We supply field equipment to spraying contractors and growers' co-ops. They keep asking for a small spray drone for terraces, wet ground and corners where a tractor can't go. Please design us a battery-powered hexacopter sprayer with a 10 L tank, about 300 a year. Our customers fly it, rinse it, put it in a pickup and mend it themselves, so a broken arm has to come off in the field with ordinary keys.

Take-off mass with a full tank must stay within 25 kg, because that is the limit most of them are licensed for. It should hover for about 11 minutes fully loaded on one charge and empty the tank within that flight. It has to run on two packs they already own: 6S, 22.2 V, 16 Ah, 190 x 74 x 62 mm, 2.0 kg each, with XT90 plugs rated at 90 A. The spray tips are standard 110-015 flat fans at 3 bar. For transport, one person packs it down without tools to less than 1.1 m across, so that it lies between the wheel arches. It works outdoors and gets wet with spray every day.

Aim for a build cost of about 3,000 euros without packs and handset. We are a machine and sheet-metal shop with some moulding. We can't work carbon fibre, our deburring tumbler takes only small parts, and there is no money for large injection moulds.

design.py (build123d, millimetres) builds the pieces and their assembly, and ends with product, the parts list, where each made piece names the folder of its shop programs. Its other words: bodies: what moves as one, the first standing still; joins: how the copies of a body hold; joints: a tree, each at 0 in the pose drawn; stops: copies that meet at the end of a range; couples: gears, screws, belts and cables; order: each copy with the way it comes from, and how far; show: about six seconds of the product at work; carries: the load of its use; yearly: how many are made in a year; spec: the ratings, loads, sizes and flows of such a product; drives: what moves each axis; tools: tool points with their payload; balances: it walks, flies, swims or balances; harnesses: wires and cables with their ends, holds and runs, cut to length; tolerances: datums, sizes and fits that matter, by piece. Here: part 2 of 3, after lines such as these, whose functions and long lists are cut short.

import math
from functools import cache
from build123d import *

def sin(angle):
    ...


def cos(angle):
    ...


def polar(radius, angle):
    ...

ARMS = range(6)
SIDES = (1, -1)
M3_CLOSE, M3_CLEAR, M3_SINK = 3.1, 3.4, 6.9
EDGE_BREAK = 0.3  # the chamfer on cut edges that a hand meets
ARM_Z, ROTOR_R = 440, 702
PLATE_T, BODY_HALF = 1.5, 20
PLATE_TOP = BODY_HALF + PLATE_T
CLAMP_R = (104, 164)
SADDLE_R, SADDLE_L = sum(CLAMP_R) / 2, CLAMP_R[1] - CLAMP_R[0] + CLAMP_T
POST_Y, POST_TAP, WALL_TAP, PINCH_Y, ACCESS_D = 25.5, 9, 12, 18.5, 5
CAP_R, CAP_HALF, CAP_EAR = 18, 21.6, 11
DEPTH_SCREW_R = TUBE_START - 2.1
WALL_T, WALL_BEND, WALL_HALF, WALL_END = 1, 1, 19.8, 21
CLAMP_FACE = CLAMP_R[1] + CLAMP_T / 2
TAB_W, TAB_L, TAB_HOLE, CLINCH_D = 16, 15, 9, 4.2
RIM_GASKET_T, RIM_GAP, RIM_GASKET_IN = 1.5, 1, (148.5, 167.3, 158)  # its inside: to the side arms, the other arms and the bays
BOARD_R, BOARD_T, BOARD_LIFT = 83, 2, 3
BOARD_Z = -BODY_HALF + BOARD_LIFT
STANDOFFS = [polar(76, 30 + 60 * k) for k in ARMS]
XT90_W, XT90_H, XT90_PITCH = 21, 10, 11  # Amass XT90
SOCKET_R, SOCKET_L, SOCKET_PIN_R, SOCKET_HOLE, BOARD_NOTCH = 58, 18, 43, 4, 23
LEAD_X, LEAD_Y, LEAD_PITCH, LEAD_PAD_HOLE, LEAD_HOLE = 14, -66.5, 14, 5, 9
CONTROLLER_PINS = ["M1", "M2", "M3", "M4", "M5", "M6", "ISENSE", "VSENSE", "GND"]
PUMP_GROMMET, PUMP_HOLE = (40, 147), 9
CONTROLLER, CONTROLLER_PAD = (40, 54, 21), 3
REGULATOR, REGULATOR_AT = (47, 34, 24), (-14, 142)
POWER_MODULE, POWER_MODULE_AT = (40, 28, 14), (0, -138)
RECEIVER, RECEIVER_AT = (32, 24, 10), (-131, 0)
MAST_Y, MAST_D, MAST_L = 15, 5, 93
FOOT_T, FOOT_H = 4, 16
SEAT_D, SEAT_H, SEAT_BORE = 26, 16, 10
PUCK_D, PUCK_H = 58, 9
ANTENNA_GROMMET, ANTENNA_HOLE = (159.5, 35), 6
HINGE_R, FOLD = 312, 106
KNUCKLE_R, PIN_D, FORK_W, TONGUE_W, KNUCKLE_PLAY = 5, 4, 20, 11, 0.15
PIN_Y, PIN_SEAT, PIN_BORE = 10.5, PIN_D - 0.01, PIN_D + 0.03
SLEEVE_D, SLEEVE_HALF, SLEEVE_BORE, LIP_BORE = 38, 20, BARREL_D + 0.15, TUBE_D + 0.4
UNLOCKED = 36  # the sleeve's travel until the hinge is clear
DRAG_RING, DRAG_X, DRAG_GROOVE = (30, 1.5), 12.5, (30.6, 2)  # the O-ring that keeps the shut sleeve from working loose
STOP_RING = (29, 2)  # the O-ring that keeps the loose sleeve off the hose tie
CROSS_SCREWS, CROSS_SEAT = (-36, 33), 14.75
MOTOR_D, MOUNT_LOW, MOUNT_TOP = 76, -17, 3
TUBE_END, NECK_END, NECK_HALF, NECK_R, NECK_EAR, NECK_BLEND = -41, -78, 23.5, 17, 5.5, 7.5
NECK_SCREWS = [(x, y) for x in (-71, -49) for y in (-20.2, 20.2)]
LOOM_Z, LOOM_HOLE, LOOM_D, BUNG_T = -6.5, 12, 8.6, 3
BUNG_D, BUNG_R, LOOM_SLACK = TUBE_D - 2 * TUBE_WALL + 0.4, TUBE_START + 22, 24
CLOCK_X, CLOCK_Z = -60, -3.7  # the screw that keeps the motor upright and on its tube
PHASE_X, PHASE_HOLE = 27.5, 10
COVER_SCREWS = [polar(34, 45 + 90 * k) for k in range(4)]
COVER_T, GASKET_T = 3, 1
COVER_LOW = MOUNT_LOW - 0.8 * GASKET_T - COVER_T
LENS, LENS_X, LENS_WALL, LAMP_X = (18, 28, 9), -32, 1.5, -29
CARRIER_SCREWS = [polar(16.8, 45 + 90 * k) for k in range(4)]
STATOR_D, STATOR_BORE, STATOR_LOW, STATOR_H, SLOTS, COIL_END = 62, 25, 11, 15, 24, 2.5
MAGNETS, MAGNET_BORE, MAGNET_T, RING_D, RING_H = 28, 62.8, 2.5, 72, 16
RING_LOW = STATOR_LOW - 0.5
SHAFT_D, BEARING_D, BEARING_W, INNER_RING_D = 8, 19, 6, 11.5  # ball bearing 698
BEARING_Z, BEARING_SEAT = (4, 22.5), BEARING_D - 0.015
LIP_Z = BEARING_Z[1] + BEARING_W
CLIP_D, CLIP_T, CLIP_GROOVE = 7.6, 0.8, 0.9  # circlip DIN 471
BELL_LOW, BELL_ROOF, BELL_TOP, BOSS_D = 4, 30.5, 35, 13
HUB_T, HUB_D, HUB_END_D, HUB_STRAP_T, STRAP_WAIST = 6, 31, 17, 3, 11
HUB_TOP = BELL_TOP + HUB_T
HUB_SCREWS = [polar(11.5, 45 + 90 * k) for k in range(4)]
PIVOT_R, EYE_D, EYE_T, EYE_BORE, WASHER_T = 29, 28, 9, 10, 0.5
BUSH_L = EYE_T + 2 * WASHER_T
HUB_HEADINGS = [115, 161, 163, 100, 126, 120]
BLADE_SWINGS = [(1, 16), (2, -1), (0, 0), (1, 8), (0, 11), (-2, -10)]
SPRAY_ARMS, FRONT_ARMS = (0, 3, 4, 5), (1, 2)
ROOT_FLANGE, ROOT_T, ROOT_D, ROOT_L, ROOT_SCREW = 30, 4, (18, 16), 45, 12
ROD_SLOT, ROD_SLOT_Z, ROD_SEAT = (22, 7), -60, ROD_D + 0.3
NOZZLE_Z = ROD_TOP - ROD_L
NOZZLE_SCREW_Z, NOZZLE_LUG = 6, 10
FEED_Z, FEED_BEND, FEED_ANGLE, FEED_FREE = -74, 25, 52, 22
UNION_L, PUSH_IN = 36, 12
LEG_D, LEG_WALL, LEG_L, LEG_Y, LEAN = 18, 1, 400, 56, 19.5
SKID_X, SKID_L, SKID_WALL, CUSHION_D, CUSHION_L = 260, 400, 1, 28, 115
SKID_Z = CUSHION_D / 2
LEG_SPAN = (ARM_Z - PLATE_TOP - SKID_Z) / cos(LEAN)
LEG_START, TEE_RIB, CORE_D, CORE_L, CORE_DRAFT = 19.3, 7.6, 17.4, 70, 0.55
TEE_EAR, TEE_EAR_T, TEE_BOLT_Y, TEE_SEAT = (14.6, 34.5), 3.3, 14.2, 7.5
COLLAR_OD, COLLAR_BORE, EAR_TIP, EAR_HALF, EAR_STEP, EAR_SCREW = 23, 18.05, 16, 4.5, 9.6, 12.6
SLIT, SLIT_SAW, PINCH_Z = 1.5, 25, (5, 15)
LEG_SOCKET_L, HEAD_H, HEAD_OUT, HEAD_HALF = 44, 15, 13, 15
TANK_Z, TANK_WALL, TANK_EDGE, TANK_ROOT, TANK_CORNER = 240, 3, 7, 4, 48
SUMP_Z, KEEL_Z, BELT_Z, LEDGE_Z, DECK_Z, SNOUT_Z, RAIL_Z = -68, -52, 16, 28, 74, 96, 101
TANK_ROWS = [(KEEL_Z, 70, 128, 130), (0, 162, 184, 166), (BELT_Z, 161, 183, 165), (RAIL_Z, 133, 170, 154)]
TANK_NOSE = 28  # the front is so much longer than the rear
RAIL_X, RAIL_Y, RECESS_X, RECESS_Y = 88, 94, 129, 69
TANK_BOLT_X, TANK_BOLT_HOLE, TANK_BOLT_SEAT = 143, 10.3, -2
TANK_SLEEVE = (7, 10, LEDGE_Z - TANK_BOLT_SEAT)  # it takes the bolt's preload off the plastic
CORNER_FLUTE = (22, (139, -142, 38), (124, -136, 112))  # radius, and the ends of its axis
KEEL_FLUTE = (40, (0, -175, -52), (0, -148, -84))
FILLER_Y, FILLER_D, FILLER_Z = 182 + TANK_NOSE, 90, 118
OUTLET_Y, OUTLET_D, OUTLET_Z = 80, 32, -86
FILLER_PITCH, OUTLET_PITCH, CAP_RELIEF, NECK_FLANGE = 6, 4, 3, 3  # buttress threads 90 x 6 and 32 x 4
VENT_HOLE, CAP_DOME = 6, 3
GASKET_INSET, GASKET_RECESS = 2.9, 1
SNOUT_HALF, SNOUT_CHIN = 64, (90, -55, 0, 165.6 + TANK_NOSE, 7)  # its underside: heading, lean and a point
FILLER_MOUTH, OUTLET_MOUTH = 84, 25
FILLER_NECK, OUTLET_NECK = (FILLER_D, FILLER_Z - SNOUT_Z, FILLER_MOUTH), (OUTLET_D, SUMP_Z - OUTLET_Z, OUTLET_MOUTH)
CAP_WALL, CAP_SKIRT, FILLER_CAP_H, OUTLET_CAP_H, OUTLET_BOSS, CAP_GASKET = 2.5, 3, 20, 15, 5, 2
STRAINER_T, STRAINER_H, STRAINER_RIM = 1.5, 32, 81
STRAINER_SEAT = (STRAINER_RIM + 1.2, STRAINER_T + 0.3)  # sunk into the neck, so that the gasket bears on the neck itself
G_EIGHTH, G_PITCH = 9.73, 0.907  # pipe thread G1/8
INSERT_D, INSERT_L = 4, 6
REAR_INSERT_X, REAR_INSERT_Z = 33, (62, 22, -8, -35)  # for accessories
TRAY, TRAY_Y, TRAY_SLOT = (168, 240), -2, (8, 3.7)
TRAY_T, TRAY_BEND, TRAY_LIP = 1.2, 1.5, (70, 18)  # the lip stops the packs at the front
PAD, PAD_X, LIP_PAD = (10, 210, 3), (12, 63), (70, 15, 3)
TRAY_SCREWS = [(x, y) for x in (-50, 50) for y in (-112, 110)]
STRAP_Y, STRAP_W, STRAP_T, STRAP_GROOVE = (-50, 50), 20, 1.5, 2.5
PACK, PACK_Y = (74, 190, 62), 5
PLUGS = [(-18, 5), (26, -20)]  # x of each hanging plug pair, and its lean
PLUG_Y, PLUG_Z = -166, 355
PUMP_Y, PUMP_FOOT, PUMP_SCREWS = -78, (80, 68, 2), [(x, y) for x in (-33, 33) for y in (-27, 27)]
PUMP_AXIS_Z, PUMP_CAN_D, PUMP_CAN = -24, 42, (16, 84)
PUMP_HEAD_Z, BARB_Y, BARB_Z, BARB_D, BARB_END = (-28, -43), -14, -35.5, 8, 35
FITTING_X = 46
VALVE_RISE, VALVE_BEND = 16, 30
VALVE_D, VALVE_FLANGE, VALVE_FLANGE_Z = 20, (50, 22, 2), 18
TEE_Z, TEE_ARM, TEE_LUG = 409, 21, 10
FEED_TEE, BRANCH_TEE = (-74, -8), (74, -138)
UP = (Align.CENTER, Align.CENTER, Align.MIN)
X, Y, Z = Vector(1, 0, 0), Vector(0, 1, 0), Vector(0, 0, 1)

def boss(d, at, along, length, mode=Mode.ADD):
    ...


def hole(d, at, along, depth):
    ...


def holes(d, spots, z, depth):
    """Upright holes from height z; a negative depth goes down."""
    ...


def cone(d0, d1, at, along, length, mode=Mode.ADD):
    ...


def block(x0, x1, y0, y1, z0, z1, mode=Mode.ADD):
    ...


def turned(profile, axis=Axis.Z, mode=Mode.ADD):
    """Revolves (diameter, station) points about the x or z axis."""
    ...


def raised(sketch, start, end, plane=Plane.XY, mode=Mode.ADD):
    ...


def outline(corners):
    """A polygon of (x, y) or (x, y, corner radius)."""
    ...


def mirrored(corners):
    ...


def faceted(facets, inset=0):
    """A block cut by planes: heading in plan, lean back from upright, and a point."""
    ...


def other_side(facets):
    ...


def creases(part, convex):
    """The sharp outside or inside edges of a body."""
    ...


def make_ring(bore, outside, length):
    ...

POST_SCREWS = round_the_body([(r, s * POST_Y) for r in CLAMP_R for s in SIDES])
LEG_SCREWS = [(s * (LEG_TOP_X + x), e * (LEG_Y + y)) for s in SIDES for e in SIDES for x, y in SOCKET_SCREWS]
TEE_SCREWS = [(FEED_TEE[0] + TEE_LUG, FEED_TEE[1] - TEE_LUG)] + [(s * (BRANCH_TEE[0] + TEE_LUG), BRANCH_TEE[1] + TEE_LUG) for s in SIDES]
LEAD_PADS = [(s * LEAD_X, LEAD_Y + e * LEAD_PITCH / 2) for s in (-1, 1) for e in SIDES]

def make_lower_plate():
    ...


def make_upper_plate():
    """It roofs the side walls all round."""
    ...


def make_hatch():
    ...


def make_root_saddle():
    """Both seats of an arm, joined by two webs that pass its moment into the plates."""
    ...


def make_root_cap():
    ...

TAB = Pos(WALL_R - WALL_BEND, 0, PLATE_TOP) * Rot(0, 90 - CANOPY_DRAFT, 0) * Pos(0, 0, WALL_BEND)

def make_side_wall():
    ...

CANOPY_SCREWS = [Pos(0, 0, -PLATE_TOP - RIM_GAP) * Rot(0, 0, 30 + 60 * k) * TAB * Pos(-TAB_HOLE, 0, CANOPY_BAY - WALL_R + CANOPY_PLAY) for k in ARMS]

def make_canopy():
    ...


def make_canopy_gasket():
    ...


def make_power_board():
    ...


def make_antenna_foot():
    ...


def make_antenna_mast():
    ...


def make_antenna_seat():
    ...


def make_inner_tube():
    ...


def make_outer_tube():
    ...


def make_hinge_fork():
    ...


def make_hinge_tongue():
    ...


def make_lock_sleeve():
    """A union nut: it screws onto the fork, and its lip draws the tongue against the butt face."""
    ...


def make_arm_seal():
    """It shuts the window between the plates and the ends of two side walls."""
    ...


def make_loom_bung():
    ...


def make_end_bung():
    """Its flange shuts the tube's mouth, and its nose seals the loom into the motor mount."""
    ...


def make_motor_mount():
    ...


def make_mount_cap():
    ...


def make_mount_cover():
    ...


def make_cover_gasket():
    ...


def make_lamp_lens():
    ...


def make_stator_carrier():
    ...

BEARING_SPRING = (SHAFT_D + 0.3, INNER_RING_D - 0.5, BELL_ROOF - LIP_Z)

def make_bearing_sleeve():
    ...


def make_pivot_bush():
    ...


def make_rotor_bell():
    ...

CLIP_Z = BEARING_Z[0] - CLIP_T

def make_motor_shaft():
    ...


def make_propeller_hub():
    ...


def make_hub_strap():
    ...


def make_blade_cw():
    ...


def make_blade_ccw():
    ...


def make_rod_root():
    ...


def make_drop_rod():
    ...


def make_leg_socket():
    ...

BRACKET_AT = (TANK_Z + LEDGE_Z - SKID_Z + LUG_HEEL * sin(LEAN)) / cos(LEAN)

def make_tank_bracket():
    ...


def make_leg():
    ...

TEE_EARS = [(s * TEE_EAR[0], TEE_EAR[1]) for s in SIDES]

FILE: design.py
# ---------------------------------------------------------------- tank

def tank_outline(z, side, corner, end):
    x = (corner - end * sin(TANK_CORNER)) / cos(TANK_CORNER)
    y = (corner - side * cos(TANK_CORNER)) / sin(TANK_CORNER)
    return Face(Wire.make_polygon([(a, b, z) for a, b in mirrored([(x, -end), (side, -y), (side, y + TANK_NOSE), (x, end + TANK_NOSE)])]))


def tank_rows(inset):
    """The rows moved in by a wall, square to the facets beside them."""
    for row, lift, k in zip(TANK_ROWS, (1, 0.45, -0.1, -1), (0, 1, 1, 2)):
        low, high = TANK_ROWS[k:k + 2]
        slopes = [(b - a) / (high[0] - low[0]) for a, b in zip(low[1:], high[1:])]
        yield row[0] + lift * inset, *(size + inset * (lift * s - math.hypot(1, s)) for size, s in zip(row[1:], slopes))


TANK_BOLTS = [(s * TANK_BOLT_X, e * LEG_Y) for s in SIDES for e in SIDES]


def on_rear_face(x, z):
    """A place on the tank's rear, with z pointing out of it."""
    (z0, *_, y0), (z1, *_, y1) = TANK_ROWS[:2] if z < 0 else TANK_ROWS[2:]
    return Plane((x, -y0 - (y1 - y0) * (z - z0) / (z1 - z0), z), x_dir=X, z_dir=(0, z0 - z1, y0 - y1)).location


TANK_INSERTS = [Pos(x, y, DECK_Z) for x, y in TRAY_SCREWS] + [Pos(x, PUMP_Y + y, KEEL_Z) * Rot(180, 0, 0) for x, y in PUMP_SCREWS]
TANK_INSERTS += [on_rear_face(s * REAR_INSERT_X, z) for z in REAR_INSERT_Z for s in SIDES]


def dent(mouth, floor, depth, inset):
    """A pocket that goes down from the origin, or with an inset the wall that forms round it."""
    with BuildPart() as pocket:
        cone(mouth + 2 * inset, floor + 2 * inset, (0, 0, 0), -Z, depth + inset)
        if inset:
            fillet(pocket.edges().sort_by(Axis.Z)[0], inset)
    return pocket.part


def strap_groove(inset):
    with BuildPart() as groove:
        with BuildSketch():
            RectangleRounded(TRAY[0] - 6 + 2 * inset, STRAP_W + 6 + 2 * inset, 3 + inset)
        extrude(amount=-STRAP_GROOVE - inset)
        fillet(groove.edges().group_by(Axis.Z)[0], 1.5 + inset)
    return groove.part


def flute(radius, start, end):
    """A round-ended scoop from start to end."""
    run = Vector(end) - Vector(start)
    with BuildPart() as scoop:
        with BuildSketch(Plane.XZ):
            SlotCenterPoint((0, run.length / 2), (0, 0), 2 * radius)
            split(bisect_by=Plane.YZ)
        revolve(axis=Axis.Z)
    return Plane(start, x_dir=run.cross(-X), z_dir=run).location * scoop.part


def tank_flutes(inset):
    radius, *ends = CORNER_FLUTE
    return [flute(KEEL_FLUTE[0] + inset, *KEEL_FLUTE[1:]), *(flute(radius + inset, *((s * x, y, z) for x, y, z in ends)) for s in SIDES)]


def tank_pockets(inset):
    """The bolts' passages through the ledges, the straps' grooves and the inserts' blind pockets."""
    with BuildPart() as pockets:
        for x, y in TANK_BOLTS:
            add(Pos(x, y, TANK_BOLT_SEAT - 22) * Rot(180, 0, 0) * dent(23, 19, 22, inset))
            cone(TANK_BOLT_HOLE + 2 * inset, TANK_BOLT_HOLE + 1.2 + 2 * inset, (x, y, TANK_BOLT_SEAT), Z, LEDGE_Z - TANK_BOLT_SEAT + 1)
        for y in STRAP_Y:
            add(Pos(0, y, DECK_Z) * strap_groove(inset))
        for at in TANK_INSERTS:
            add(at * dent(INSERT_D + 0.02, INSERT_D - 0.06, INSERT_L + 1, inset))
    return pockets.part


@cache
def tank_body(inset):
    """The shut tank as a solid, or with an inset the room inside it."""
    deck = [(0, -90, 0, 0, DECK_Z)]
    rail = [(0, -8, RAIL_X, 0, DECK_Z)]
    recess = [(0, -90, 0, 0, LEDGE_Z), (180, -10, RECESS_X, 0, LEDGE_Z), (100, -3, RECESS_X, RECESS_Y, LEDGE_Z), (-100, -3, RECESS_X, -RECESS_Y, LEDGE_Z)]
    cheek = [(0, 3, SNOUT_HALF, 0, 0), (45, 3, 32, FILLER_Y + 62, DECK_Z)]  # the filler's snout
    snout = [(0, 90, 0, 0, SNOUT_Z), (-90, 10, 0, FILLER_Y - 68, DECK_Z), (90, 3, 0, FILLER_Y + 62, DECK_Z), SNOUT_CHIN]
    with BuildPart() as body:
        loft([tank_outline(*row) for row in tank_rows(inset)], ruled=True)
        for cut in (deck + rail + other_side(rail), deck + [(90, -15, 0, -RAIL_Y, DECK_Z)], deck + [(-90, -15, 0, RAIL_Y + TANK_NOSE, DECK_Z)], recess, other_side(recess)):
            add(faceted(cut, -inset), mode=Mode.SUBTRACT)
        add(faceted(snout + cheek + other_side(cheek), inset))
        fillet(creases(body.part, False), TANK_ROOT + inset)
        fillet(creases(body.part, True), TANK_EDGE - inset)
        cone(48 - 1.1 * inset, 92 - 1.1 * inset, (0, OUTLET_Y, SUMP_Z + inset), Z, KEEL_Z - SUMP_Z + 2)
        add(tank_flutes(inset), mode=Mode.SUBTRACT)
        add(tank_pockets(inset), mode=Mode.SUBTRACT)
    return body.part


@cache
def make_tank():
    with BuildPart() as tank:
        add(tank_body(0))
        add(tank_body(TANK_WALL), mode=Mode.SUBTRACT)
        hole(FILLER_MOUTH, (0, FILLER_Y, SNOUT_Z), -Z, 2 * TANK_WALL)
        hole(OUTLET_MOUTH, (0, OUTLET_Y, SUMP_Z), Z, 2 * TANK_WALL)
    return tank.part


def neck_profile(d, height):
    """From its mouth at the origin: the thread's blank, and the flange that is spin-welded to the tank."""
    return [(d - 2.6, 0), (d, -1.3), (d, NECK_FLANGE - height), (d + 6, NECK_FLANGE - height), (d + 6, -height)]


@cache
def make_neck(d, height, spigot):
    shoulder, bore = NECK_FLANGE - height, spigot - 2 * TANK_WALL
    with BuildPart() as neck:
        turned([(bore, 0), *neck_profile(d, height), (spigot, -height), (spigot, -height - TANK_WALL), (bore, -height - TANK_WALL)])
        turned([(d - 2.6, shoulder), (d + 1, shoulder), (d + 1, shoulder + CAP_RELIEF), (d - 2.6, shoulder + CAP_RELIEF)], mode=Mode.SUBTRACT)
    return neck.part


@cache
def make_filler_neck():
    with BuildPart() as neck:
        add(make_neck(*FILLER_NECK))
        hole(STRAINER_SEAT[0], (0, 0, 0), -Z, STRAINER_SEAT[1])
    return neck.part


def make_outlet_neck():
    return make_neck(*OUTLET_NECK)


def screw_cap(neck, height, ribs):
    """A ribbed cup that stands on its rim, with a recess for the gasket above the thread's relief."""
    outside, crown = neck + 2 * CAP_SKIRT, height - CAP_WALL
    recess, ledge = neck - GASKET_INSET, crown - GASKET_RECESS
    turned([(neck, 0), (outside + 0.6, 0), (outside, height - 1.5), (outside - 3, height), (0, height), (0, crown),
            (recess, crown), (recess, ledge), (neck + 0.3, ledge), (neck + 0.3, ledge - CAP_RELIEF), (neck, ledge - CAP_RELIEF)])
    for k in range(ribs):
        cone(3, 2.2, (*polar(outside / 2 + 0.4, (k + 0.5) * 360 / ribs), 0), Z, height - 3)


@cache
def make_filler_cap():
    with BuildPart() as cap:
        screw_cap(FILLER_D, FILLER_CAP_H, 18)
        cone(26, 23, (0, 0, FILLER_CAP_H), Z, CAP_DOME)
        cone(21, 18, (0, 0, FILLER_CAP_H - CAP_WALL), Z, CAP_DOME, Mode.SUBTRACT)
        hole(VENT_HOLE, (0, 0, FILLER_CAP_H), Z, CAP_DOME)
    return cap.part


@cache
def make_vent_valve():
    """A duckbill: its lips let air into the tank and shut against the liquid."""
    with BuildPart() as valve:
        turned([(3, 1), (10, 1), (10, 0), (VENT_HOLE, 0), (VENT_HOLE, -CAP_WALL), (VENT_HOLE + 1.5, -CAP_WALL), (5, -CAP_WALL - 2), (1.6, -11), (0, -11), (0, -10), (3, -CAP_WALL - 2)])
    return valve.part


@cache
def make_outlet_cap():
    with BuildPart() as cap:
        screw_cap(OUTLET_D, OUTLET_CAP_H, 10)
        cone(16, 15.5, (0, 0, OUTLET_CAP_H), Z, OUTLET_BOSS)
        hole(G_EIGHTH, (0, 0, 0), Z, 30)
    return cap.part


STRAINER_D = (FILLER_MOUTH - 7, FILLER_MOUTH - 13)


@cache
def make_strainer():
    (top, low), t = STRAINER_D, STRAINER_T
    with BuildPart() as strainer:
        turned([(0, -STRAINER_H), (low, -STRAINER_H), (top, 0), (STRAINER_RIM, 0), (STRAINER_RIM, t), (top - 2 * t, t), (low - 2 * t, t - STRAINER_H), (0, t - STRAINER_H)])
        with BuildSketch(Plane.XY.offset(-STRAINER_H)), PolarLocations(21, 20):
            Rectangle(20, 1.2)
        extrude(amount=t, mode=Mode.SUBTRACT)
    return strainer.part


def make_filler_gasket():
    return make_ring(STRAINER_RIM - 1, FILLER_D - GASKET_INSET + 0.4, CAP_GASKET)


def make_outlet_gasket():
    return make_ring(OUTLET_D - 12, OUTLET_D - GASKET_INSET + 0.4, CAP_GASKET)


LIP_FACE = PACK_Y + PACK[1] / 2 + LIP_PAD[2]
LIP_ROOT = LIP_FACE - TRAY_BEND


def tray_outline():
    with BuildSketch() as shape, Locations((0, TRAY_Y)):
        RectangleRounded(*TRAY, 14)
    return shape.sketch


def open_windows(face):
    """The openings in a sheet that no screw head or grommet covers."""
    return [wire for wire in face.inner_wires() if wire.length > 40]


def tray_plan():
    with BuildSketch() as plan:
        add(tray_outline())
        with Locations((0, LIP_ROOT)):
            Rectangle(TRAY_LIP[0] + 4, 40, align=(Align.CENTER, Align.MIN), mode=Mode.SUBTRACT)
            with GridLocations(TRAY_LIP[0] + 2, 0, 2, 1):  # reliefs of the bend
                SlotOverall(5, 2, rotation=90, mode=Mode.SUBTRACT)
        with Locations([(s * (PACK[0] + 2), y) for s in SIDES for y in STRAP_Y]):
            RectangleRounded(7, STRAP_W + 2, 1.5, mode=Mode.SUBTRACT)
        for s in SIDES:
            with Locations([(s * 36, 20 * k - 3) for k in range(-4, 5)]):
                SlotOverall(52, 6, rotation=s * 30, mode=Mode.SUBTRACT)
        for x, y in TRAY_SCREWS:  # the slots point at the middle, the way the tank shrinks
            with Locations((x, y)):
                SlotOverall(*TRAY_SLOT, rotation=math.degrees(math.atan2(y, x)), mode=Mode.SUBTRACT)
    return plan.sketch


@cache
def make_battery_tray():
    (width, height), front = TRAY_LIP, LIP_FACE + TRAY_T
    lip = outline([(LIP_ROOT - 1, 0), (front, 0, TRAY_BEND + TRAY_T), (front, height), (LIP_FACE, height), (LIP_FACE, TRAY_T, TRAY_BEND), (LIP_ROOT - 1, TRAY_T)])
    with BuildPart() as tray:
        raised(tray_plan(), 0, TRAY_T)
        top = tray.faces().sort_by(Axis.Z)[-1]
        border = [e for e in top.outer_wire().edges() if abs((e @ 0.5).X) > width / 2 + 3 or (e @ 0.5).Y < 0]
        chamfer(border + [e for wire in open_windows(top) for e in wire.edges()], EDGE_BREAK)
        raised(lip, -width / 2, width / 2, Plane.YZ)
        chamfer(tray.edges().group_by(Axis.Z)[-1], EDGE_BREAK)
    return tray.part


@cache
def make_pad(size):
    with BuildPart() as pad:
        Box(*size, align=UP)
        fillet(pad.edges().filter_by(Axis.Z), 2)
    return pad.part


def make_battery_pad():
    """The packs grip on these strips, and pass clear over the tray's screws."""
    return make_pad(PAD)


def make_lip_pad():
    return make_pad(LIP_PAD)


def make_tank_sleeve():
    return make_ring(*TANK_SLEEVE)


# ---------------------------------------------------------------- standard parts

def screw_shank(d, length, key, top):
    boss(d, (0, 0, 0), -Z, length)
    raised(outline([polar(key / 2 / cos(30), 60 * k) for k in range(6)]), top - 0.4 * d, top, mode=Mode.SUBTRACT)


@cache
def make_screw(name):
    standard, size = name.split(" M")
    d, length = map(float, size.split("x"))
    with BuildPart() as screw:
        if standard == "ISO4762":
            head, key = {3: (5.5, 2.5), 6: (10, 5)}[d]
            turned([(0, 0), (head, 0), (head, 0.9 * d), (head - 0.2 * d, d), (0, d)])
            screw_shank(d, length, key, d)
        elif standard == "ISO7380":
            turned([(0, 0), (1.9 * d, 0), (1.9 * d, 0.1 * d), (1.5 * d, 0.38 * d), (0.9 * d, 0.55 * d), (0, 0.55 * d)])
            screw_shank(d, length, d / 2 + 0.5, 0.55 * d)
        else:
            turned([(0, 0), (6.7, 0), (d, -1.85), (0, -1.85)])
            screw_shank(d, length, 2, 0)
    return screw.part


def hexagon(flats):
    return outline([polar(flats / 2 / cos(30), 60 * k) for k in range(6)])


@cache
def make_nut(locking):
    with BuildPart() as nut:
        raised(hexagon(5.5), 0, 2.4)
        if locking:
            cone(5.2, 4.4, (0, 0, 2.4), Z, 1.6)
        hole(3, (0, 0, 0), Z, 4)
    return nut.part


@cache
def make_dome_nut():
    with BuildPart() as nut:
        raised(hexagon(5.5), 0, 2.4)
        Cylinder(2.6, 6, align=UP)
        fillet(nut.edges().sort_by(Axis.Z)[-1], 2.55)
        hole(3, (0, 0, 0), Z, 3.6)
    return nut.part


@cache
def make_clinch_nut():
    with BuildPart() as nut:
        turned([(3, -0.9), (CLINCH_D, -0.9), (CLINCH_D, 0), (6.3, 0), (6.3, 1.5), (3, 1.5)])
    return nut.part


@cache
def make_insert():
    with BuildPart() as insert:
        boss(INSERT_D, (0, 0, 0), -Z, INSERT_L)
        hole(3, (0, 0, 0), -Z, INSERT_L)
    return insert.part


@cache
def make_hole_plug():
    with BuildPart() as plug:
        turned([(0, 1), (ACCESS_D + 1.5, 1), (ACCESS_D + 2.5, 0), (ACCESS_D, 0), (ACCESS_D, -PLATE_T), (ACCESS_D + 1, -PLATE_T), (ACCESS_D - 1, -PLATE_T - 2), (0, -PLATE_T - 2)])
    return plug.part


@cache
def make_o_ring(bore, cord):
    with BuildPart() as ring:
        Torus((bore + cord) / 2, cord / 2)
    return ring.part


@cache
def make_hose_clamp():
    with BuildPart() as clamp:
        Cylinder(6.6, 5, align=UP)
        block(-2, 2, 0, 9, 0, 5)
        hole(12, (0, 0, 0), Z, 5)
    return clamp.part


@cache
def make_standoff(length, stud):
    with BuildPart() as standoff:
        raised(hexagon(5), 0, length)
        hole(3, (0, 0, length), -Z, 10)
        if stud:
            boss(3, (0, 0, 0), -Z, 8)
        else:
            hole(3, (0, 0, 0), Z, 8)
    return standoff.part


@cache
def make_shaft_clip():
    with BuildPart() as clip:
        add(make_ring(CLIP_D, CLIP_D + 3, CLIP_T))
        block(CLIP_D / 2 + 0.1, 6.6, -2.8, 2.8, 0, CLIP_T)
        block(0, 7, -0.4, 0.4, 0, CLIP_T, Mode.SUBTRACT)
        holes(1.2, [(5.3, s * 1.6) for s in SIDES], 0, CLIP_T)
    return clip.part


@cache
def make_hinge_pin():
    with BuildPart() as pin:
        Cylinder(PIN_D / 2, FORK_W, align=UP)
        chamfer(pin.edges().filter_by(GeomType.CIRCLE), 0.4)
    return pin.part


@cache
def make_grommet(d, bore, panel=PLATE_T):
    with BuildPart() as grommet:
        turned([(bore, -1.5), (d + 4, -1.5), (d + 4, 0), (d, 0), (d, panel), (d + 4, panel), (d + 4, panel + 1.5), (bore, panel + 1.5)])
    return grommet.part


# ---------------------------------------------------------------- bought units

TOOTH_W, YOKE_D, COIL = 2.4, 41, (21, 29.3, 4.9)


@cache
def make_stator():
    with BuildPart() as stator:
        with BuildSketch():
            Circle(STATOR_D / 2)
            Circle(STATOR_D / 2 - 1.2, mode=Mode.SUBTRACT)
            with PolarLocations(STATOR_D / 2, SLOTS, start_angle=180 / SLOTS):
                Rectangle(4, 1.8, mode=Mode.SUBTRACT)
            with PolarLocations(25, SLOTS):
                Rectangle(11, TOOTH_W)
            Circle(YOKE_D / 2)
            Circle(STATOR_BORE / 2, mode=Mode.SUBTRACT)
        extrude(amount=STATOR_H)
    return stator.part


@cache
def make_winding():
    inner, outer, width = COIL
    with BuildPart() as winding:
        with Locations((0, 0, STATOR_H / 2)), PolarLocations((inner + outer) / 2, SLOTS):
            Box(outer - inner, width, STATOR_H + 2 * COIL_END)
            Box(outer - inner, TOOTH_W, STATOR_H, mode=Mode.SUBTRACT)
        turned([(2 * PHASE_X + d, z - COIL_END) for d, z in ((-4, -1), (4, -1), (4, 0.5), (-4, 0.5))])
    return winding.part


@cache
def make_magnet_ring():
    with BuildPart() as ring:
        with BuildSketch():
            Circle(RING_D / 2 - 0.03)
            Circle(MAGNET_BORE / 2 + MAGNET_T, mode=Mode.SUBTRACT)
            with PolarLocations(MAGNET_BORE / 2, MAGNETS):
                Rectangle(MAGNET_T + 0.2, 5.8, align=(Align.MIN, Align.CENTER))
        extrude(amount=RING_H)
    return ring.part


ESC_ENDS, ESC_D, ESC_H = (-24, 12), 57, 13
ESC_BAY, ESC_SIGNAL_Y, BULLET_PITCH = (-13, 13), 10, 6  # the recess with its sockets: floor and half width


@cache
def make_motor_controller():
    with BuildPart() as esc:
        boss(ESC_D, (0, 0, 0), -Z, ESC_H)
        block(*ESC_ENDS, -30, 30, -ESC_H, 0, Mode.INTERSECT)
        floor, half = ESC_BAY
        block(ESC_ENDS[0], floor, -half, half, -ESC_H, 0, Mode.SUBTRACT)
        for s in SIDES:
            hole(4, (floor, s * BULLET_PITCH / 2, LOOM_Z), X, 8)  # for 4 mm bullets, whose solder cups take 4 mm2
        block(floor, floor + 3.2, ESC_SIGNAL_Y - 2.25, ESC_SIGNAL_Y + 2.25, LOOM_Z - 2, LOOM_Z + 2, Mode.SUBTRACT)
        block(LAMP_X - 3, ESC_ENDS[0], -9, 9, -ESC_H - 1.5, -ESC_H)
        block(ESC_ENDS[0], ESC_ENDS[0] + 2, -half - 2, half + 2, -ESC_H - 1.5, -ESC_H)
        for y in (-6, 0, 6):
            boss(4, (LAMP_X, y, -ESC_H - 1.5), -Z, 2)  # position lamps
    return esc.part


@cache
def make_case(size, radius=2):
    with BuildPart() as case:
        Box(*size, align=UP)
        fillet(case.edges().filter_by(Axis.Z), radius)
        chamfer(case.edges().group_by(Axis.Z)[-1], 0.6)
    return case.part


def controller_port(pins, heading, across):
    reach = CONTROLLER[heading // 90 % 2] / 2
    return pins, Rot(0, 0, heading) * Plane((reach, across, CONTROLLER[2] - 5), x_dir=Y, z_dir=X).location


# JST GH sockets in its sides
CONTROLLER_PORTS = {"antenna": controller_port(6, 0, 10), "pump": controller_port(5, 90, 11), "motors": controller_port(len(CONTROLLER_PINS), 180, -17),
                    "radio": controller_port(3, 180, 8), "supply": controller_port(4, 270, 11)}


@cache
def make_flight_controller():
    with BuildPart() as controller:
        add(make_case(CONTROLLER))
        for pins, frame in CONTROLLER_PORTS.values():
            with Locations(frame):
                Box(1.25 * pins + 1.5, 4.5, 6.4, mode=Mode.SUBTRACT)
    return controller.part


@cache
def make_arm_socket():
    with BuildPart() as socket:
        raised(xt90_section(), SOCKET_R - SOCKET_L, SOCKET_R, Plane.YZ.shift_origin((0, 0, XT90_H / 2)))
        for s in SIDES:
            hole(4.5, (SOCKET_R, s * XT90_PITCH / 2, XT90_H / 2), -X, 10)
            boss(SOCKET_HOLE - 0.3, (SOCKET_PIN_R, s * XT90_PITCH / 2, 0), -Z, BOARD_T + 1)
    return socket.part


def xt90_section():
    w, h = XT90_W / 2, XT90_H / 2
    return outline([(-w, -h, 1), (w - 2.5, -h), (w, 2.5 - h), (w, h - 2.5), (w - 2.5, h), (-w, h, 1)])


@cache
def make_battery():
    with BuildPart() as pack:
        Box(*PACK, align=UP)
        fillet(pack.edges(), 6)
    return pack.part


@cache
def make_battery_strap():
    def loop(out):
        return outline(mirrored([(PACK[0] + out, -TRAY_T - PAD[2] - out, 0.5 + out), (PACK[0] + out, PACK[2] + out, 6 + out)]))

    with BuildPart() as strap:
        raised(loop(STRAP_T), -STRAP_W / 2, STRAP_W / 2, Plane.XZ)
        raised(loop(0), -STRAP_W, STRAP_W, Plane.XZ, Mode.SUBTRACT)
    return strap.part


@cache
def make_antenna():
    with BuildPart() as puck:
        with BuildSketch(Plane.XZ):
            add(outline([(0, 0), (PUCK_D / 2 - 10, 0), (PUCK_D / 2, 3, 1.5), (PUCK_D / 2, PUCK_H - 2, 2), (12, PUCK_H, 60), (0, PUCK_H)]))
        revolve(axis=Axis.Z)
    return puck.part


NOZZLE_L, VALVE_Z = 33, -17


@cache
def make_nozzle_body():
    """Its socket's floor is the origin, with a push-in port under it; the drip valve points inboard."""
    with BuildPart() as body:
        turned([(0, -NOZZLE_L - 8), (12, -NOZZLE_L - 8), (12, -NOZZLE_L), (15, -NOZZLE_L), (15, 2), (17, 2), (17, 6), (16, 6), (16, 11), (0, 11)])
        boss(7, (0, 0, NOZZLE_SCREW_Z), -X, NOZZLE_LUG)
        for d, start, end in ((17, 0, 10), (27, 9, 23), (20, 23, 27), (13, 27, 35)):
            boss(d, (-start, 0, VALVE_Z), -X, end - start)
        for k in range(8):
            y, z = polar(13.3, 22.5 + 45 * k)
            boss(3.5, (-10, y, VALVE_Z + z), -X, 12)
        hole(ROD_SEAT, (0, 0, 0), Z, 11)
        hole(3, (0, 0, NOZZLE_SCREW_Z), -X, NOZZLE_LUG)
        hole(6, (0, 0, 0), -Z, PUSH_IN)
        hole(2.8, (0, 0, 0), -Z, 50)
    return body.part


@cache
def make_nozzle_cap():
    with BuildPart() as cap:
        turned([(12, 0), (19, 0), (22, -3), (22, -13), (17, -20), (10, -21), (8, -25), (1.2, -25), (1.2, -8), (12, -8)])
        for k in range(8):
            cone(4, 3, (*polar(10.5, 22.5 + 45 * k), -4), -Z, 10)
        block(-6, 6, -0.5, 0.5, -25, -23.5, Mode.SUBTRACT)
    return cap.part


@cache
def make_hose(d, bore, first, radius=0, angle=0, last=0):
    """Starts along z and bends toward -x."""
    with BuildPart() as hose:
        with BuildSketch() as section:
            Circle(d / 2)
            Circle(bore / 2, mode=Mode.SUBTRACT)
        extrude(amount=first)
        if angle:
            revolve(Pos(0, 0, first) * section.sketch, Axis((-radius, 0, first), -Y), angle)
            extrude(after_bend(first, radius, angle) * section.sketch, last)
    return hose.part


def after_bend(first, radius, angle):
    return Pos(-radius, 0, first) * Rot(0, -angle, 0) * Pos(radius, 0, 0)


def push_in(ports):
    """The body of a push-in fitting: (way, hose diameter, reach) for each port."""
    Sphere(min(d for _, d, _ in ports) / 2 + 1.8)
    for way, d, reach in ports:
        boss(d + 2, (0, 0, 0), way, reach)
        boss(d + 5.5, way * (reach - PUSH_IN - 2), way, PUSH_IN - 1)
        boss(d + 5, way * (reach - 1.5), way, 1.5)
    for way, d, reach in ports:
        hole(d, way * reach, -way, PUSH_IN)
        hole(4 + 0.1 * abs(way.X), way * -1, way, reach)


@cache
def make_union(first, second, length):
    with BuildPart() as union:
        push_in([(-Z, first, length / 2), (Z, second, length / 2)])
    return union.part


@cache
def make_valve():
    """A barrel between two ports, under a level flange."""
    level = Plane((0, 0, 0), x_dir=(sin(VALVE_RISE), 0, cos(VALVE_RISE)), z_dir=(-cos(VALVE_RISE), 0, sin(VALVE_RISE)))
    with BuildPart() as valve:
        Cylinder(VALVE_D / 2, VALVE_L - 10)
        with BuildSketch(level):
            RectangleRounded(24, 12, 3)
        extrude(amount=VALVE_FLANGE_Z)
        with BuildSketch(level.offset(VALVE_FLANGE_Z)), Locations((-6, 0)):
            RectangleRounded(*VALVE_FLANGE[:2], 4)
        extrude(amount=VALVE_FLANGE[2])
        push_in([(-Z, 8, VALVE_L / 2), (Z, 8, VALVE_L / 2)])
    return valve.part


@cache
def make_hose_tee(outlets):
    """The 8 mm inlet points to +x, the branch to -y; a lug takes the screw."""
    half = ARM_Z - PLATE_TOP - TEE_Z
    with BuildPart() as tee:
        boss(8, (TEE_LUG, -TEE_LUG, -half), Z, 2 * half)
        block(0, TEE_LUG, -TEE_LUG, 0, -1.5, 1.5)
        push_in([(X, 8, TEE_ARM), (-X, outlets, TEE_ARM), (-Y, outlets, TEE_ARM)])
        hole(3.2, (TEE_LUG, -TEE_LUG, -half), Z, 2 * half)
    return tee.part


ELBOW_ARM, ELBOW_DROP = 26, 22


@cache
def make_reducing_elbow():
    with BuildPart() as elbow:
        push_in([(-X, 12, ELBOW_ARM), (Y, 8, ELBOW_ARM)])
    return elbow.part


@cache
def make_outlet_elbow():
    with BuildPart() as elbow:
        boss(11, (0, 0, 0), Z, ELBOW_DROP)
        raised(hexagon(14), ELBOW_DROP - 6, ELBOW_DROP)
        boss(G_EIGHTH, (0, 0, ELBOW_DROP), Z, 7)
        push_in([(X, 8, TEE_ARM)])
        hole(5, (0, 0, -1), Z, 40)
    return elbow.part


def pump_head_plan():
    return outline(mirrored([(17, -30, 9), (21, PUMP_CAN[0])]))


@cache
def make_pump():
    with BuildPart() as pump:
        with BuildSketch():
            RectangleRounded(*PUMP_FOOT[:2], 6)
        extrude(amount=-PUMP_FOOT[2])
        holes(4, PUMP_SCREWS, 0, -PUMP_FOOT[2])
        raised(pump_head_plan(), PUMP_HEAD_Z[0], -PUMP_FOOT[2])
        boss(PUMP_CAN_D, (0, PUMP_CAN[0], PUMP_AXIS_Z), Y, PUMP_CAN[1] - PUMP_CAN[0])
        fillet(pump.edges().sort_by(Axis.Y)[-1], 4)
        # Rooms of the armature and the eccentric
        hole(27, (0, PUMP_CAN[0] + 10, PUMP_AXIS_Z), Y, 46)
        hole(4.05, (0, -12, PUMP_AXIS_Z), Y, 90)
        hole(7.6, (0, -5, PUMP_AXIS_Z), Y, 10)
    return pump.part


@cache
def make_pump_shaft():
    with BuildPart() as shaft:
        boss(4, (0, -11, PUMP_AXIS_Z), Y, 88)
        boss(26, (0, PUMP_CAN[0] + 10.2, PUMP_AXIS_Z), Y, 45.6)
        boss(5.6, (0, -4, PUMP_AXIS_Z + 0.7), Y, 8)
    return shaft.part


@cache
def make_pump_head():
    top, low = PUMP_HEAD_Z
    with BuildPart() as head:
        raised(pump_head_plan(), low, top)
        with BuildSketch(Plane.XY.offset(low)):  # valve chamber and its two ducts
            with Locations((0, 4)):
                SlotOverall(26, 13)
            with Locations((-8, -8), (8, -8)):
                SlotOverall(26, 7, rotation=90)
            with Locations((8, -18)):
                Circle(5)
        extrude(amount=-3)
        for x, y in mirrored([(0, -26), (15.5, -9), (17, 12)]):
            cone(5.5, 4, (x, y, low), -Z, 2)
            block(x - 1.4, x + 1.4, y - 0.35, y + 0.35, low - 2, low - 1, Mode.SUBTRACT)
            block(x - 0.35, x + 0.35, y - 1.4, y + 1.4, low - 2, low - 1, Mode.SUBTRACT)
        for s in SIDES:
            boss(BARB_D, (0, BARB_Y, BARB_Z), s * X, BARB_END)
            for x in (BARB_END - 10, BARB_END - 5):
                cone(BARB_D + 0.8, BARB_D, (s * x, BARB_Y, BARB_Z), s * X, 4.5)
        hole(5, (-BARB_END, BARB_Y, BARB_Z), X, 2 * BARB_END)
    return head.part


# ---------------------------------------------------------------- places

OVER = Rot(180, 0, 0)
ALONG_X = Rot(0, 90, 0)
BODY = Pos(0, 0, ARM_Z)
FLOOR, ROOF, BELLY = (BODY * Pos(0, 0, z) for z in (-BODY_HALF, PLATE_TOP, -PLATE_TOP))
CANOPY = ROOF * Pos(0, 0, RIM_GAP)
BOARD_TOP = BODY * Pos(0, 0, BOARD_Z + BOARD_T)
ARM = [BODY * Rot(0, 0, 60 * k) for k in ARMS]
BAY = [arm * Rot(0, 0, 30) for arm in ARM]
HINGE = [arm * Pos(HINGE_R, 0, 0) for arm in ARM]
MOTOR = [arm * Pos(ROTOR_R, 0, 0) for arm in ARM]
ROTOR = [MOTOR[k] * Rot(0, 0, HUB_HEADINGS[k] - 60 * k) for k in ARMS]
PIVOT = [rotor * Rot(0, 0, 180 * j) * Pos(PIVOT_R, 0, HUB_TOP) for rotor in ROTOR for j in (0, 1)]

BLADE = [PIVOT[2 * k + j] * Pos(0, 0, BUSH_L / 2) * Rot(0, 0, BLADE_SWINGS[k][j]) for k in ARMS for j in (0, 1)]
ROD = [MOTOR[k] * Pos(0, 0, COVER_LOW) for k in SPRAY_ARMS]
NOZZLE = [rod * Pos(0, 0, NOZZLE_Z) for rod in ROD]
UNION = [nozzle * after_bend(FEED_Z - NOZZLE_Z, FEED_BEND, FEED_ANGLE) * Pos(0, 0, FEED_FREE + UNION_L / 2) for nozzle in NOZZLE]
LEG = [Rot(0, 0, turn) * Pos(SKID_X, y, SKID_Z) * Rot(0, -LEAN, 0) for turn in (0, 180) for y in (LEG_Y, -LEG_Y)]
LEG_SOCKET = [leg * Pos(0, 0, LEG_SPAN) for leg in LEG]
BRACKET = [leg * Pos(0, 0, BRACKET_AT) for leg in LEG]
TEE = [leg * Plane.YZ.location for leg in LEG]
SKID = [Pos(s * SKID_X, SKID_L / 2, SKID_Z) * Rot(90, 0, 0) for s in SIDES]
TANK = Pos(0, 0, TANK_Z)
TRAY_TOP = TANK * Pos(0, 0, DECK_Z + TRAY_T)
PAD_TOP = TRAY_TOP * Pos(0, 0, PAD[2])
FILLER = TANK * Pos(0, FILLER_Y, FILLER_Z)
OUTLET = TANK * Pos(0, OUTLET_Y, OUTLET_Z) * OVER
CAP_CROWN = 0.8 * CAP_GASKET + CAP_WALL
OUTLET_ELBOW = OUTLET * Pos(0, 0, CAP_CROWN + OUTLET_BOSS + ELBOW_DROP) * OVER * Rot(0, 0, -50)
PUMP = TANK * Pos(0, PUMP_Y, KEEL_Z)
BARB = [PUMP * Pos(0, BARB_Y, BARB_Z) * Rot(0, 0, turn) * ALONG_X for turn in (0, 180)]
STUB_START, REDUCER_L, VALVE_L = BARB_END - 12, 40, 42
INLET_ELBOW = PUMP * Pos(FITTING_X + ELBOW_ARM, BARB_Y, BARB_Z) * Rot(-25, 0, 0)
VALVE_HOSE = BARB[1] * Pos(0, 0, FITTING_X + REDUCER_L - PUSH_IN)
VALVE = VALVE_HOSE * after_bend(PUSH_IN + 1, VALVE_BEND, VALVE_RISE) * Pos(0, 0, 1 + VALVE_L / 2)
FEED = Pos(*FEED_TEE, TEE_Z)
BRANCH = [Pos(s * BRANCH_TEE[0], BRANCH_TEE[1], TEE_Z) * Plane((0, 0, 0), x_dir=Y, z_dir=s * Z).location for s in SIDES]
LINK_L = FEED_TEE[1] - BRANCH_TEE[1] - 2 * (TEE_ARM - PUSH_IN)
PLUG = [Pos(x, PLUG_Y, PLUG_Z) * Rot(0, lean, 0) for x, lean in PLUGS]
MAST = ROOF * Pos(CLAMP_R[1], MAST_Y, FOOT_T)
PUCK = MAST * Pos(0, 0, MAST_L - SEAT_BORE + SEAT_H)
PILOT = BOARD_TOP * Pos(0, 0, CONTROLLER_PAD)
FOOT_SCREWS = POST_SCREWS[2:4]
BRACES = LEG_SCREWS[0::4] + LEG_SCREWS[3::4]


def on(frames, spots, z=0, turn=Rot()):
    return [frame * Pos(x, y, z) * turn for frame in frames for x, y in spots]


def lifted(frames, *heights):
    return [frame * Pos(0, 0, z) for frame in frames for z in heights]


PLACES = {
    "Root saddle": on(ARM, [(SADDLE_R, 0)]),
    "Root cap": on(ARM, [(r, 0) for r in CLAMP_R]),
    "Clamp screw": on(ARM, [(r, s * PINCH_Y) for r in CLAMP_R for s in SIDES], CAP_EAR),
    "Retaining screw": on(ARM, [(CLAMP_R[0], 0)], CAP_R),
    "Depth screw": on(ARM, [(DEPTH_SCREW_R, 0)], -PLATE_TOP, OVER),
    "Depth nut": on(ARM, [(DEPTH_SCREW_R, 0)], -BODY_HALF),
    "Lower plate screw": on([BELLY], POST_SCREWS, 0, OVER),
    "Upper plate screw": on([ROOF], [spot for spot in POST_SCREWS + BRACES if spot not in FOOT_SCREWS]),
    "Side wall": BAY,
    "Wall screw": on(ARM, [(CLAMP_FACE + WALL_T, s * POST_Y) for s in SIDES], 0, ALONG_X),
    "Clinch nut": [bay * TAB * Pos(-TAB_HOLE, 0, 0) * OVER for bay in BAY],
    "Canopy screw": [CANOPY * at for at in CANOPY_SCREWS],
    "Board spacer": on([FLOOR], STANDOFFS),
    "Board screw": on([BELLY], STANDOFFS, 0, OVER),
    "Hatch standoff": on([BOARD_TOP], STANDOFFS),
    "Hatch screw": on([ROOF], STANDOFFS),
    "Arm socket": lifted(ARM, BOARD_Z + BOARD_T),
    "Lead grommet": on([BELLY], LEAD_PADS),
    "Hole plug": on([ROOF], [(-CLAMP_R[1], s * PINCH_Y) for s in SIDES]),
    "Foot screw": on([ROOF], FOOT_SCREWS, FOOT_T),
    "Arm seal": on(ARM, [(CLAMP_FACE, 0)], 0, ALONG_X),
    "Inner tube": HINGE,
    "Hinge fork": HINGE,
    "Hinge tongue": HINGE,
    "Hinge pin": on(HINGE, [(0, PIN_Y)], -FORK_W / 2),
    "Lock sleeve": HINGE,
    "Sleeve drag ring": on(HINGE, [(DRAG_X, 0)], 0, ALONG_X),
    "Sleeve stop ring": on(HINGE, [(SLEEVE_HALF + UNLOCKED + STOP_RING[1] / 2, 0)], 0, ALONG_X),
    "Outer tube": HINGE,
    "Cross screw": [hinge * Pos(x, s * CROSS_SEAT, 0) * Rot(-s * 90, 0, 0) for hinge in HINGE for x in CROSS_SCREWS for s in SIDES],
    "Loom bung": on(ARM, [(BUNG_R, 0)], 0, Rot(0, -90, 0)),
    "End bung": on(MOTOR, [(TUBE_END, 0)], 0, ALONG_X),
    "Motor mount": MOTOR,
    "Mount cap": MOTOR,
    "Mount screw": on(MOTOR, NECK_SCREWS, NECK_EAR),
    "Clocking screw": on(MOTOR, [(CLOCK_X, NECK_HALF)], CLOCK_Z, Rot(-90, 0, 0)),
    "Motor controller": MOTOR,
    "Phase grommet": on(MOTOR, [(PHASE_X, 0)]),
    "Cover gasket": lifted(MOTOR, MOUNT_LOW - GASKET_T),
    "Mount cover": lifted(MOTOR, COVER_LOW),
    "Cover screw": on(MOTOR, COVER_SCREWS, COVER_LOW, OVER),
    "Blanking screw": on([MOTOR[k] for k in FRONT_ARMS], [(0, s * ROOT_SCREW) for s in SIDES], COVER_LOW, OVER),
    "Green lamp lens": on(MOTOR[:4], [(LENS_X, 0)], COVER_LOW, OVER),
    "Red lamp lens": on(MOTOR[4:], [(LENS_X, 0)], COVER_LOW, OVER),
    "Stator carrier": MOTOR,
    "Carrier screw": on(MOTOR, CARRIER_SCREWS, (M3_SINK - 6.7) / 2, OVER),
    "Stator": lifted(MOTOR, STATOR_LOW),
    "Stator winding": lifted(MOTOR, STATOR_LOW),
    "Bearing outer ring": lifted(MOTOR, *BEARING_Z),
    "Bearing inner ring": lifted(MOTOR, *BEARING_Z),
    "Bearing sleeve": lifted(MOTOR, BEARING_Z[0] + BEARING_W),
    "Bearing spring": lifted(ROTOR, LIP_Z),
    "Rotor bell": ROTOR,
    "Magnet ring": lifted(ROTOR, RING_LOW),
    "Motor shaft": ROTOR,
    "Shaft clip": lifted(MOTOR, CLIP_Z),
    "Propeller hub": lifted(ROTOR, BELL_TOP),
    "Hub screw": on(ROTOR, HUB_SCREWS, HUB_TOP),
    "Pivot bush": PIVOT,
    "Friction washer": PIVOT,
    "Wave washer": lifted(PIVOT, BUSH_L - WASHER_T),
    "Blade CW": [BLADE[2 * k + j] for k in ARMS[0::2] for j in (0, 1)],
    "Blade CCW": [BLADE[2 * k + j] for k in ARMS[1::2] for j in (0, 1)],
    "Hub strap": lifted(ROTOR, HUB_TOP + BUSH_L),
    "Pivot bolt": lifted(PIVOT, BUSH_L + HUB_STRAP_T),
    "Rod root": ROD,
    "Rod screw": on(ROD, [(0, s * ROOT_SCREW) for s in SIDES], -ROOT_T, OVER),
    "Drop rod": ROD,
    "Nozzle body": NOZZLE,
    "Nozzle cap": [Pos(at.position) for at in lifted(NOZZLE, -NOZZLE_L)],  # every fan lies across the line of flight
    "Nozzle screw": on(NOZZLE, [(-NOZZLE_LUG, 0)], NOZZLE_SCREW_Z, Rot(0, -90, 0)),
    "Nozzle hose": lifted(NOZZLE, -PUSH_IN),
    "Hose union": UNION,
    "Leg socket": LEG_SOCKET,
    "Socket screw": on([FLOOR], LEG_SCREWS[1::4] + LEG_SCREWS[2::4]),
    "Leg standoff": on([FLOOR], BRACES),
    "Socket pinch screw": [at * Pos(-EAR_SCREW, EAR_HALF, z - LEG_SOCKET_L) * Rot(-90, 0, 0) for at in LEG_SOCKET for z in PINCH_Z],
    "Leg": lifted(LEG, LEG_START),
    "Tank bracket": BRACKET,
    "Bracket pinch screw": [at * Pos(EAR_SCREW, EAR_HALF, z) * Rot(-90, 0, 0) for at in BRACKET for z in PINCH_Z],
    "Skid tee": TEE,
    "Tee screw": on(TEE, TEE_EARS, TEE_EAR_T),
    "Tee bolt": on(TEE, [(0, TEE_BOLT_Y)], TEE_SEAT),
    "Tee nut": [at * OVER * Rot(0, 0, 30) for tee in TEE for at in on([tee], TEE_EARS, -TEE_EAR_T) + on([tee], [(0, TEE_BOLT_Y)], -TEE_SEAT)],
    "Skid": SKID,
    "Skid cushion": lifted(SKID, -2, SKID_L + 2 - CUSHION_L),
    "Tank insert": [TANK * at for at in TANK_INSERTS],
    "Tank sleeve": on([TANK], TANK_BOLTS, TANK_BOLT_SEAT),
    "Tank washer": on([TANK], TANK_BOLTS, TANK_BOLT_SEAT, OVER),
    "Tank bolt": on([TANK], TANK_BOLTS, TANK_BOLT_SEAT - 1.6, OVER),
    "Tray screw": on([TRAY_TOP], TRAY_SCREWS),
    "Battery pad": on([TRAY_TOP], [(s * x, LIP_ROOT - 2 - PAD[1] / 2) for s in SIDES for x in PAD_X]),
    "Battery": on([PAD_TOP], [(-s * PACK[0] / 2, PACK_Y) for s in SIDES]),
    "Battery strap": on([PAD_TOP], [(0, y) for y in STRAP_Y]),
    "Pump screw": on([PUMP], PUMP_SCREWS, -PUMP_FOOT[2], OVER),
    "Pump hose": lifted(BARB, STUB_START),
    "Hose clamp": lifted(BARB, BARB_END - 10),
    "Reducing tee": BRANCH,
    "Fitting screw": on([FLOOR], TEE_SCREWS),
    "Fitting nut": on([Pos()], TEE_SCREWS, 2 * TEE_Z - ARM_Z + PLATE_TOP, OVER),
}

# Stainless screws, set with medium thread lock; those of the canopy have a nylon patch instead
SCREWS = {
    "Clamp screw": "ISO4762 M3x20", "Retaining screw": "ISO7380 M3x10", "Depth screw": "ISO7380 M3x4", "Lower plate screw": "ISO7380 M3x8",
    "Upper plate screw": "ISO7380 M3x8", "Wall screw": "ISO7380 M3x8", "Canopy screw": "ISO7380 M3x8", "Board screw": "ISO7380 M3x12",
    "Hatch screw": "ISO7380 M3x10", "Foot screw": "ISO7380 M3x12", "Cross screw": "ISO10642 M3x5", "Mount screw": "ISO7380 M3x12",
    "Cover screw": "ISO7380 M3x8", "Carrier screw": "ISO10642 M3x8", "Hub screw": "ISO7380 M3x10", "Pivot bolt": "ISO7380 M4x18",
    "Rod screw": "ISO7380 M3x8", "Socket screw": "ISO7380 M3x8", "Socket pinch screw": "ISO4762 M3x10", "Bracket pinch screw": "ISO4762 M3x10",
    "Tee screw": "ISO4762 M3x10", "Tee bolt": "ISO4762 M3x20", "Tank bolt": "ISO4762 M6x45", "Tray screw": "ISO7380 M3x6",
    "Pump screw": "ISO7380 M3x8", "Fitting screw": "ISO7380 M3x25", "Blanking screw": "ISO7380 M3x4", "Clocking screw": "ISO7380 M3x12",
    "Nozzle screw": "ISO7380 M3x6",
}


def placed(name, piece=None):
    return [place * (piece or make_screw(SCREWS[name])) for place in PLACES[name]]


if __name__ == "__main__":
    assembly = Compound(children=[
        BELLY * make_lower_plate(),  # Lower plate-1
        BELLY * Pos(PUMP_GROMMET) * make_grommet(PUMP_HOLE, 4.2),  # Pump grommet-1
        BODY * Pos(0, 0, BODY_HALF) * make_upper_plate(),  # Upper plate-1
        BODY * Pos(0, 0, BODY_HALF) * make_hatch(),  # Hatch-1
        ROOF * Pos(*ANTENNA_GROMMET, -PLATE_T) * make_grommet(ANTENNA_HOLE, 3.4),  # Antenna grommet-1
        ROOF * make_canopy_gasket(),  # Canopy gasket-1
        CANOPY * make_canopy(),  # Canopy-1
        BODY * Pos(0, 0, BOARD_Z) * make_power_board(),  # Power board-1
        BOARD_TOP * make_case((*CONTROLLER[:2], CONTROLLER_PAD)),  # Controller pad-1
        PILOT * make_flight_controller(),  # Flight controller-1
        FLOOR * Pos(REGULATOR_AT) * make_case(REGULATOR),  # Pump regulator-1
        FLOOR * Pos(POWER_MODULE_AT) * make_case(POWER_MODULE),  # Power module-1
        ROOF * Pos(RECEIVER_AT) * make_case(RECEIVER),  # Receiver-1
        ROOF * Pos(CLAMP_R[1], 0) * make_antenna_foot(),  # Antenna foot-1
        MAST * make_antenna_mast(),  # Antenna mast-1
        MAST * Pos(0, 0, MAST_L - SEAT_BORE) * make_antenna_seat(),  # Antenna seat-1
        PUCK * make_antenna(),  # Satellite antenna-1
        TANK * make_tank(),  # Tank-1
        FILLER * make_filler_neck(),  # Filler neck-1
        OUTLET * make_outlet_neck(),  # Outlet neck-1
        FILLER * Pos(0, 0, -STRAINER_SEAT[1]) * make_strainer(),  # Strainer-1
        FILLER * make_filler_gasket(),  # Filler gasket-1
        FILLER * Pos(0, 0, CAP_CROWN - FILLER_CAP_H) * make_filler_cap(),  # Filler cap-1
        FILLER * Pos(0, 0, CAP_CROWN + CAP_DOME) * make_vent_valve(),  # Vent valve-1
        OUTLET * make_outlet_gasket(),  # Outlet gasket-1
        OUTLET * Pos(0, 0, CAP_CROWN - OUTLET_CAP_H) * make_outlet_cap(),  # Outlet cap-1
        OUTLET_ELBOW * make_outlet_elbow(),  # Outlet elbow-1
        TANK * Pos(0, 0, DECK_Z) * make_battery_tray(),  # Battery tray-1
        TANK * Pos(0, LIP_FACE, DECK_Z + TRAY_LIP[1] - LIP_PAD[1] / 2) * Rot(90, 0, 0) * make_lip_pad(),  # Lip pad-1
        PUMP * make_pump(),  # Pump-1
        PUMP * make_pump_head(),  # Pump head-1
        PUMP * make_pump_shaft(),  # Pump shaft-1
        INLET_ELBOW * make_reducing_elbow(),  # Inlet elbow-1
        BARB[1] * Pos(0, 0, FITTING_X + REDUCER_L / 2) * make_union(12, 8, REDUCER_L),  # Reducing union-1
        VALVE_HOSE * make_hose(8, 5, PUSH_IN + 1, VALVE_BEND, VALVE_RISE, PUSH_IN + 1),  # Valve hose-1
        VALVE * make_valve(),  # Non-return valve-1
        FEED * make_hose_tee(8),  # Equal tee-1
        FEED * Pos(0, PUSH_IN - TEE_ARM) * Rot(90, 0, 0) * make_hose(8, 5, LINK_L),  # Link hose-1
        *placed("Root saddle", make_root_saddle()),  # Root saddle
        *placed("Root cap", make_root_cap()),  # Root cap
        *placed("Clamp screw"),  # Clamp screw
        *placed("Retaining screw"),  # Retaining screw
        *placed("Depth screw"),  # Depth screw
        *placed("Depth nut", make_dome_nut()),  # Depth nut
        *placed("Lower plate screw"),  # Lower plate screw
        *placed("Upper plate screw"),  # Upper plate screw
        *placed("Side wall", make_side_wall()),  # Side wall
        *placed("Wall screw"),  # Wall screw
        *placed("Clinch nut", make_clinch_nut()),  # Clinch nut
        *placed("Canopy screw"),  # Canopy screw
        *placed("Board spacer", make_ring(3.2, 6, BOARD_LIFT)),  # Board spacer
        *placed("Board screw"),  # Board screw
        *placed("Hatch standoff", make_standoff(2 * BODY_HALF - BOARD_LIFT - BOARD_T, False)),  # Hatch standoff
        *placed("Hatch screw"),  # Hatch screw
        *placed("Arm socket", make_arm_socket()),  # Arm socket
        *placed("Lead grommet", make_grommet(LEAD_HOLE, 6.2)),  # Lead grommet
        *placed("Hole plug", make_hole_plug()),  # Hole plug
        *placed("Foot screw"),  # Foot screw
        *placed("Arm seal", make_arm_seal()),  # Arm seal
        *placed("Inner tube", make_inner_tube()),  # Inner tube
        *placed("Hinge fork", make_hinge_fork()),  # Hinge fork
        *placed("Hinge tongue", make_hinge_tongue()),  # Hinge tongue
        *placed("Hinge pin", make_hinge_pin()),  # Hinge pin
        *placed("Lock sleeve", make_lock_sleeve()),  # Lock sleeve
        *placed("Sleeve drag ring", make_o_ring(DRAG_GROOVE[0], DRAG_RING[1])),  # Sleeve drag ring
        *placed("Sleeve stop ring", make_o_ring(*STOP_RING)),  # Sleeve stop ring
        *placed("Outer tube", make_outer_tube()),  # Outer tube
        *placed("Cross screw"),  # Cross screw
        *placed("Loom bung", make_loom_bung()),  # Loom bung
        *placed("End bung", make_end_bung()),  # End bung
        *placed("Motor mount", make_motor_mount()),  # Motor mount
        *placed("Mount cap", make_mount_cap()),  # Mount cap
        *placed("Mount screw"),  # Mount screw
        *placed("Clocking screw"),  # Clocking screw
        *placed("Motor controller", make_motor_controller()),  # Motor controller
        *placed("Phase grommet", make_grommet(PHASE_HOLE, 7.6, MOUNT_TOP)),  # Phase grommet
        *placed("Cover gasket", make_cover_gasket()),  # Cover gasket
        *placed("Mount cover", make_mount_cover()),  # Mount cover
        *placed("Cover screw"),  # Cover screw
        *placed("Blanking screw"),  # Blanking screw
        *placed("Green lamp lens", make_lamp_lens()),  # Green lamp lens
        *placed("Red lamp lens", make_lamp_lens()),  # Red lamp lens
        *placed("Stator carrier", make_stator_carrier()),  # Stator carrier
        *placed("Carrier screw"),  # Carrier screw
        *placed("Stator", make_stator()),  # Stator
        *placed("Stator winding", make_winding()),  # Stator winding
        *placed("Bearing outer ring", make_ring(INNER_RING_D + 0.5, BEARING_D, BEARING_W)),  # Bearing outer ring
        *placed("Bearing inner ring", make_ring(SHAFT_D, INNER_RING_D, BEARING_W)),  # Bearing inner ring
        *placed("Bearing sleeve", make_bearing_sleeve()),  # Bearing sleeve
        *placed("Bearing spring", make_ring(*BEARING_SPRING)),  # Bearing spring
        *placed("Rotor bell", make_rotor_bell()),  # Rotor bell
        *placed("Magnet ring", make_magnet_ring()),  # Magnet ring
        *placed("Motor shaft", make_motor_shaft()),  # Motor shaft
        *placed("Shaft clip", make_shaft_clip()),  # Shaft clip
        *placed("Propeller hub", make_propeller_hub()),  # Propeller hub
        *placed("Hub screw"),  # Hub screw
        *placed("Pivot bush", make_pivot_bush()),  # Pivot bush
        *placed("Friction washer", make_ring(EYE_BORE + 0.2, 16, WASHER_T)),  # Friction washer
        *placed("Wave washer", make_ring(EYE_BORE + 0.4, 16, WASHER_T)),  # Wave washer
        *placed("Blade CW", make_blade_cw()),  # Blade CW
        *placed("Blade CCW", make_blade_ccw()),  # Blade CCW
        *placed("Hub strap", make_hub_strap()),  # Hub strap
        *placed("Pivot bolt"),  # Pivot bolt
        *placed("Rod root", make_rod_root()),  # Rod root
        *placed("Rod screw"),  # Rod screw
        *placed("Drop rod", make_drop_rod()),  # Drop rod
        *placed("Nozzle body", make_nozzle_body()),  # Nozzle body
        *placed("Nozzle cap", make_nozzle_cap()),  # Nozzle cap
        *placed("Nozzle screw"),  # Nozzle screw
        *placed("Nozzle hose", make_hose(6, 4, FEED_Z - NOZZLE_Z + PUSH_IN, FEED_BEND, FEED_ANGLE, FEED_FREE + PUSH_IN)),  # Nozzle hose
        *placed("Hose union", make_union(6, 6, UNION_L)),  # Hose union
        *placed("Leg socket", make_leg_socket()),  # Leg socket
        *placed("Socket screw"),  # Socket screw
        *placed("Leg standoff", make_standoff(2 * BODY_HALF, True)),  # Leg standoff
        *placed("Socket pinch screw"),  # Socket pinch screw
        *placed("Leg", make_leg()),  # Leg
        *placed("Tank bracket", make_tank_bracket()),  # Tank bracket
        *placed("Bracket pinch screw"),  # Bracket pinch screw
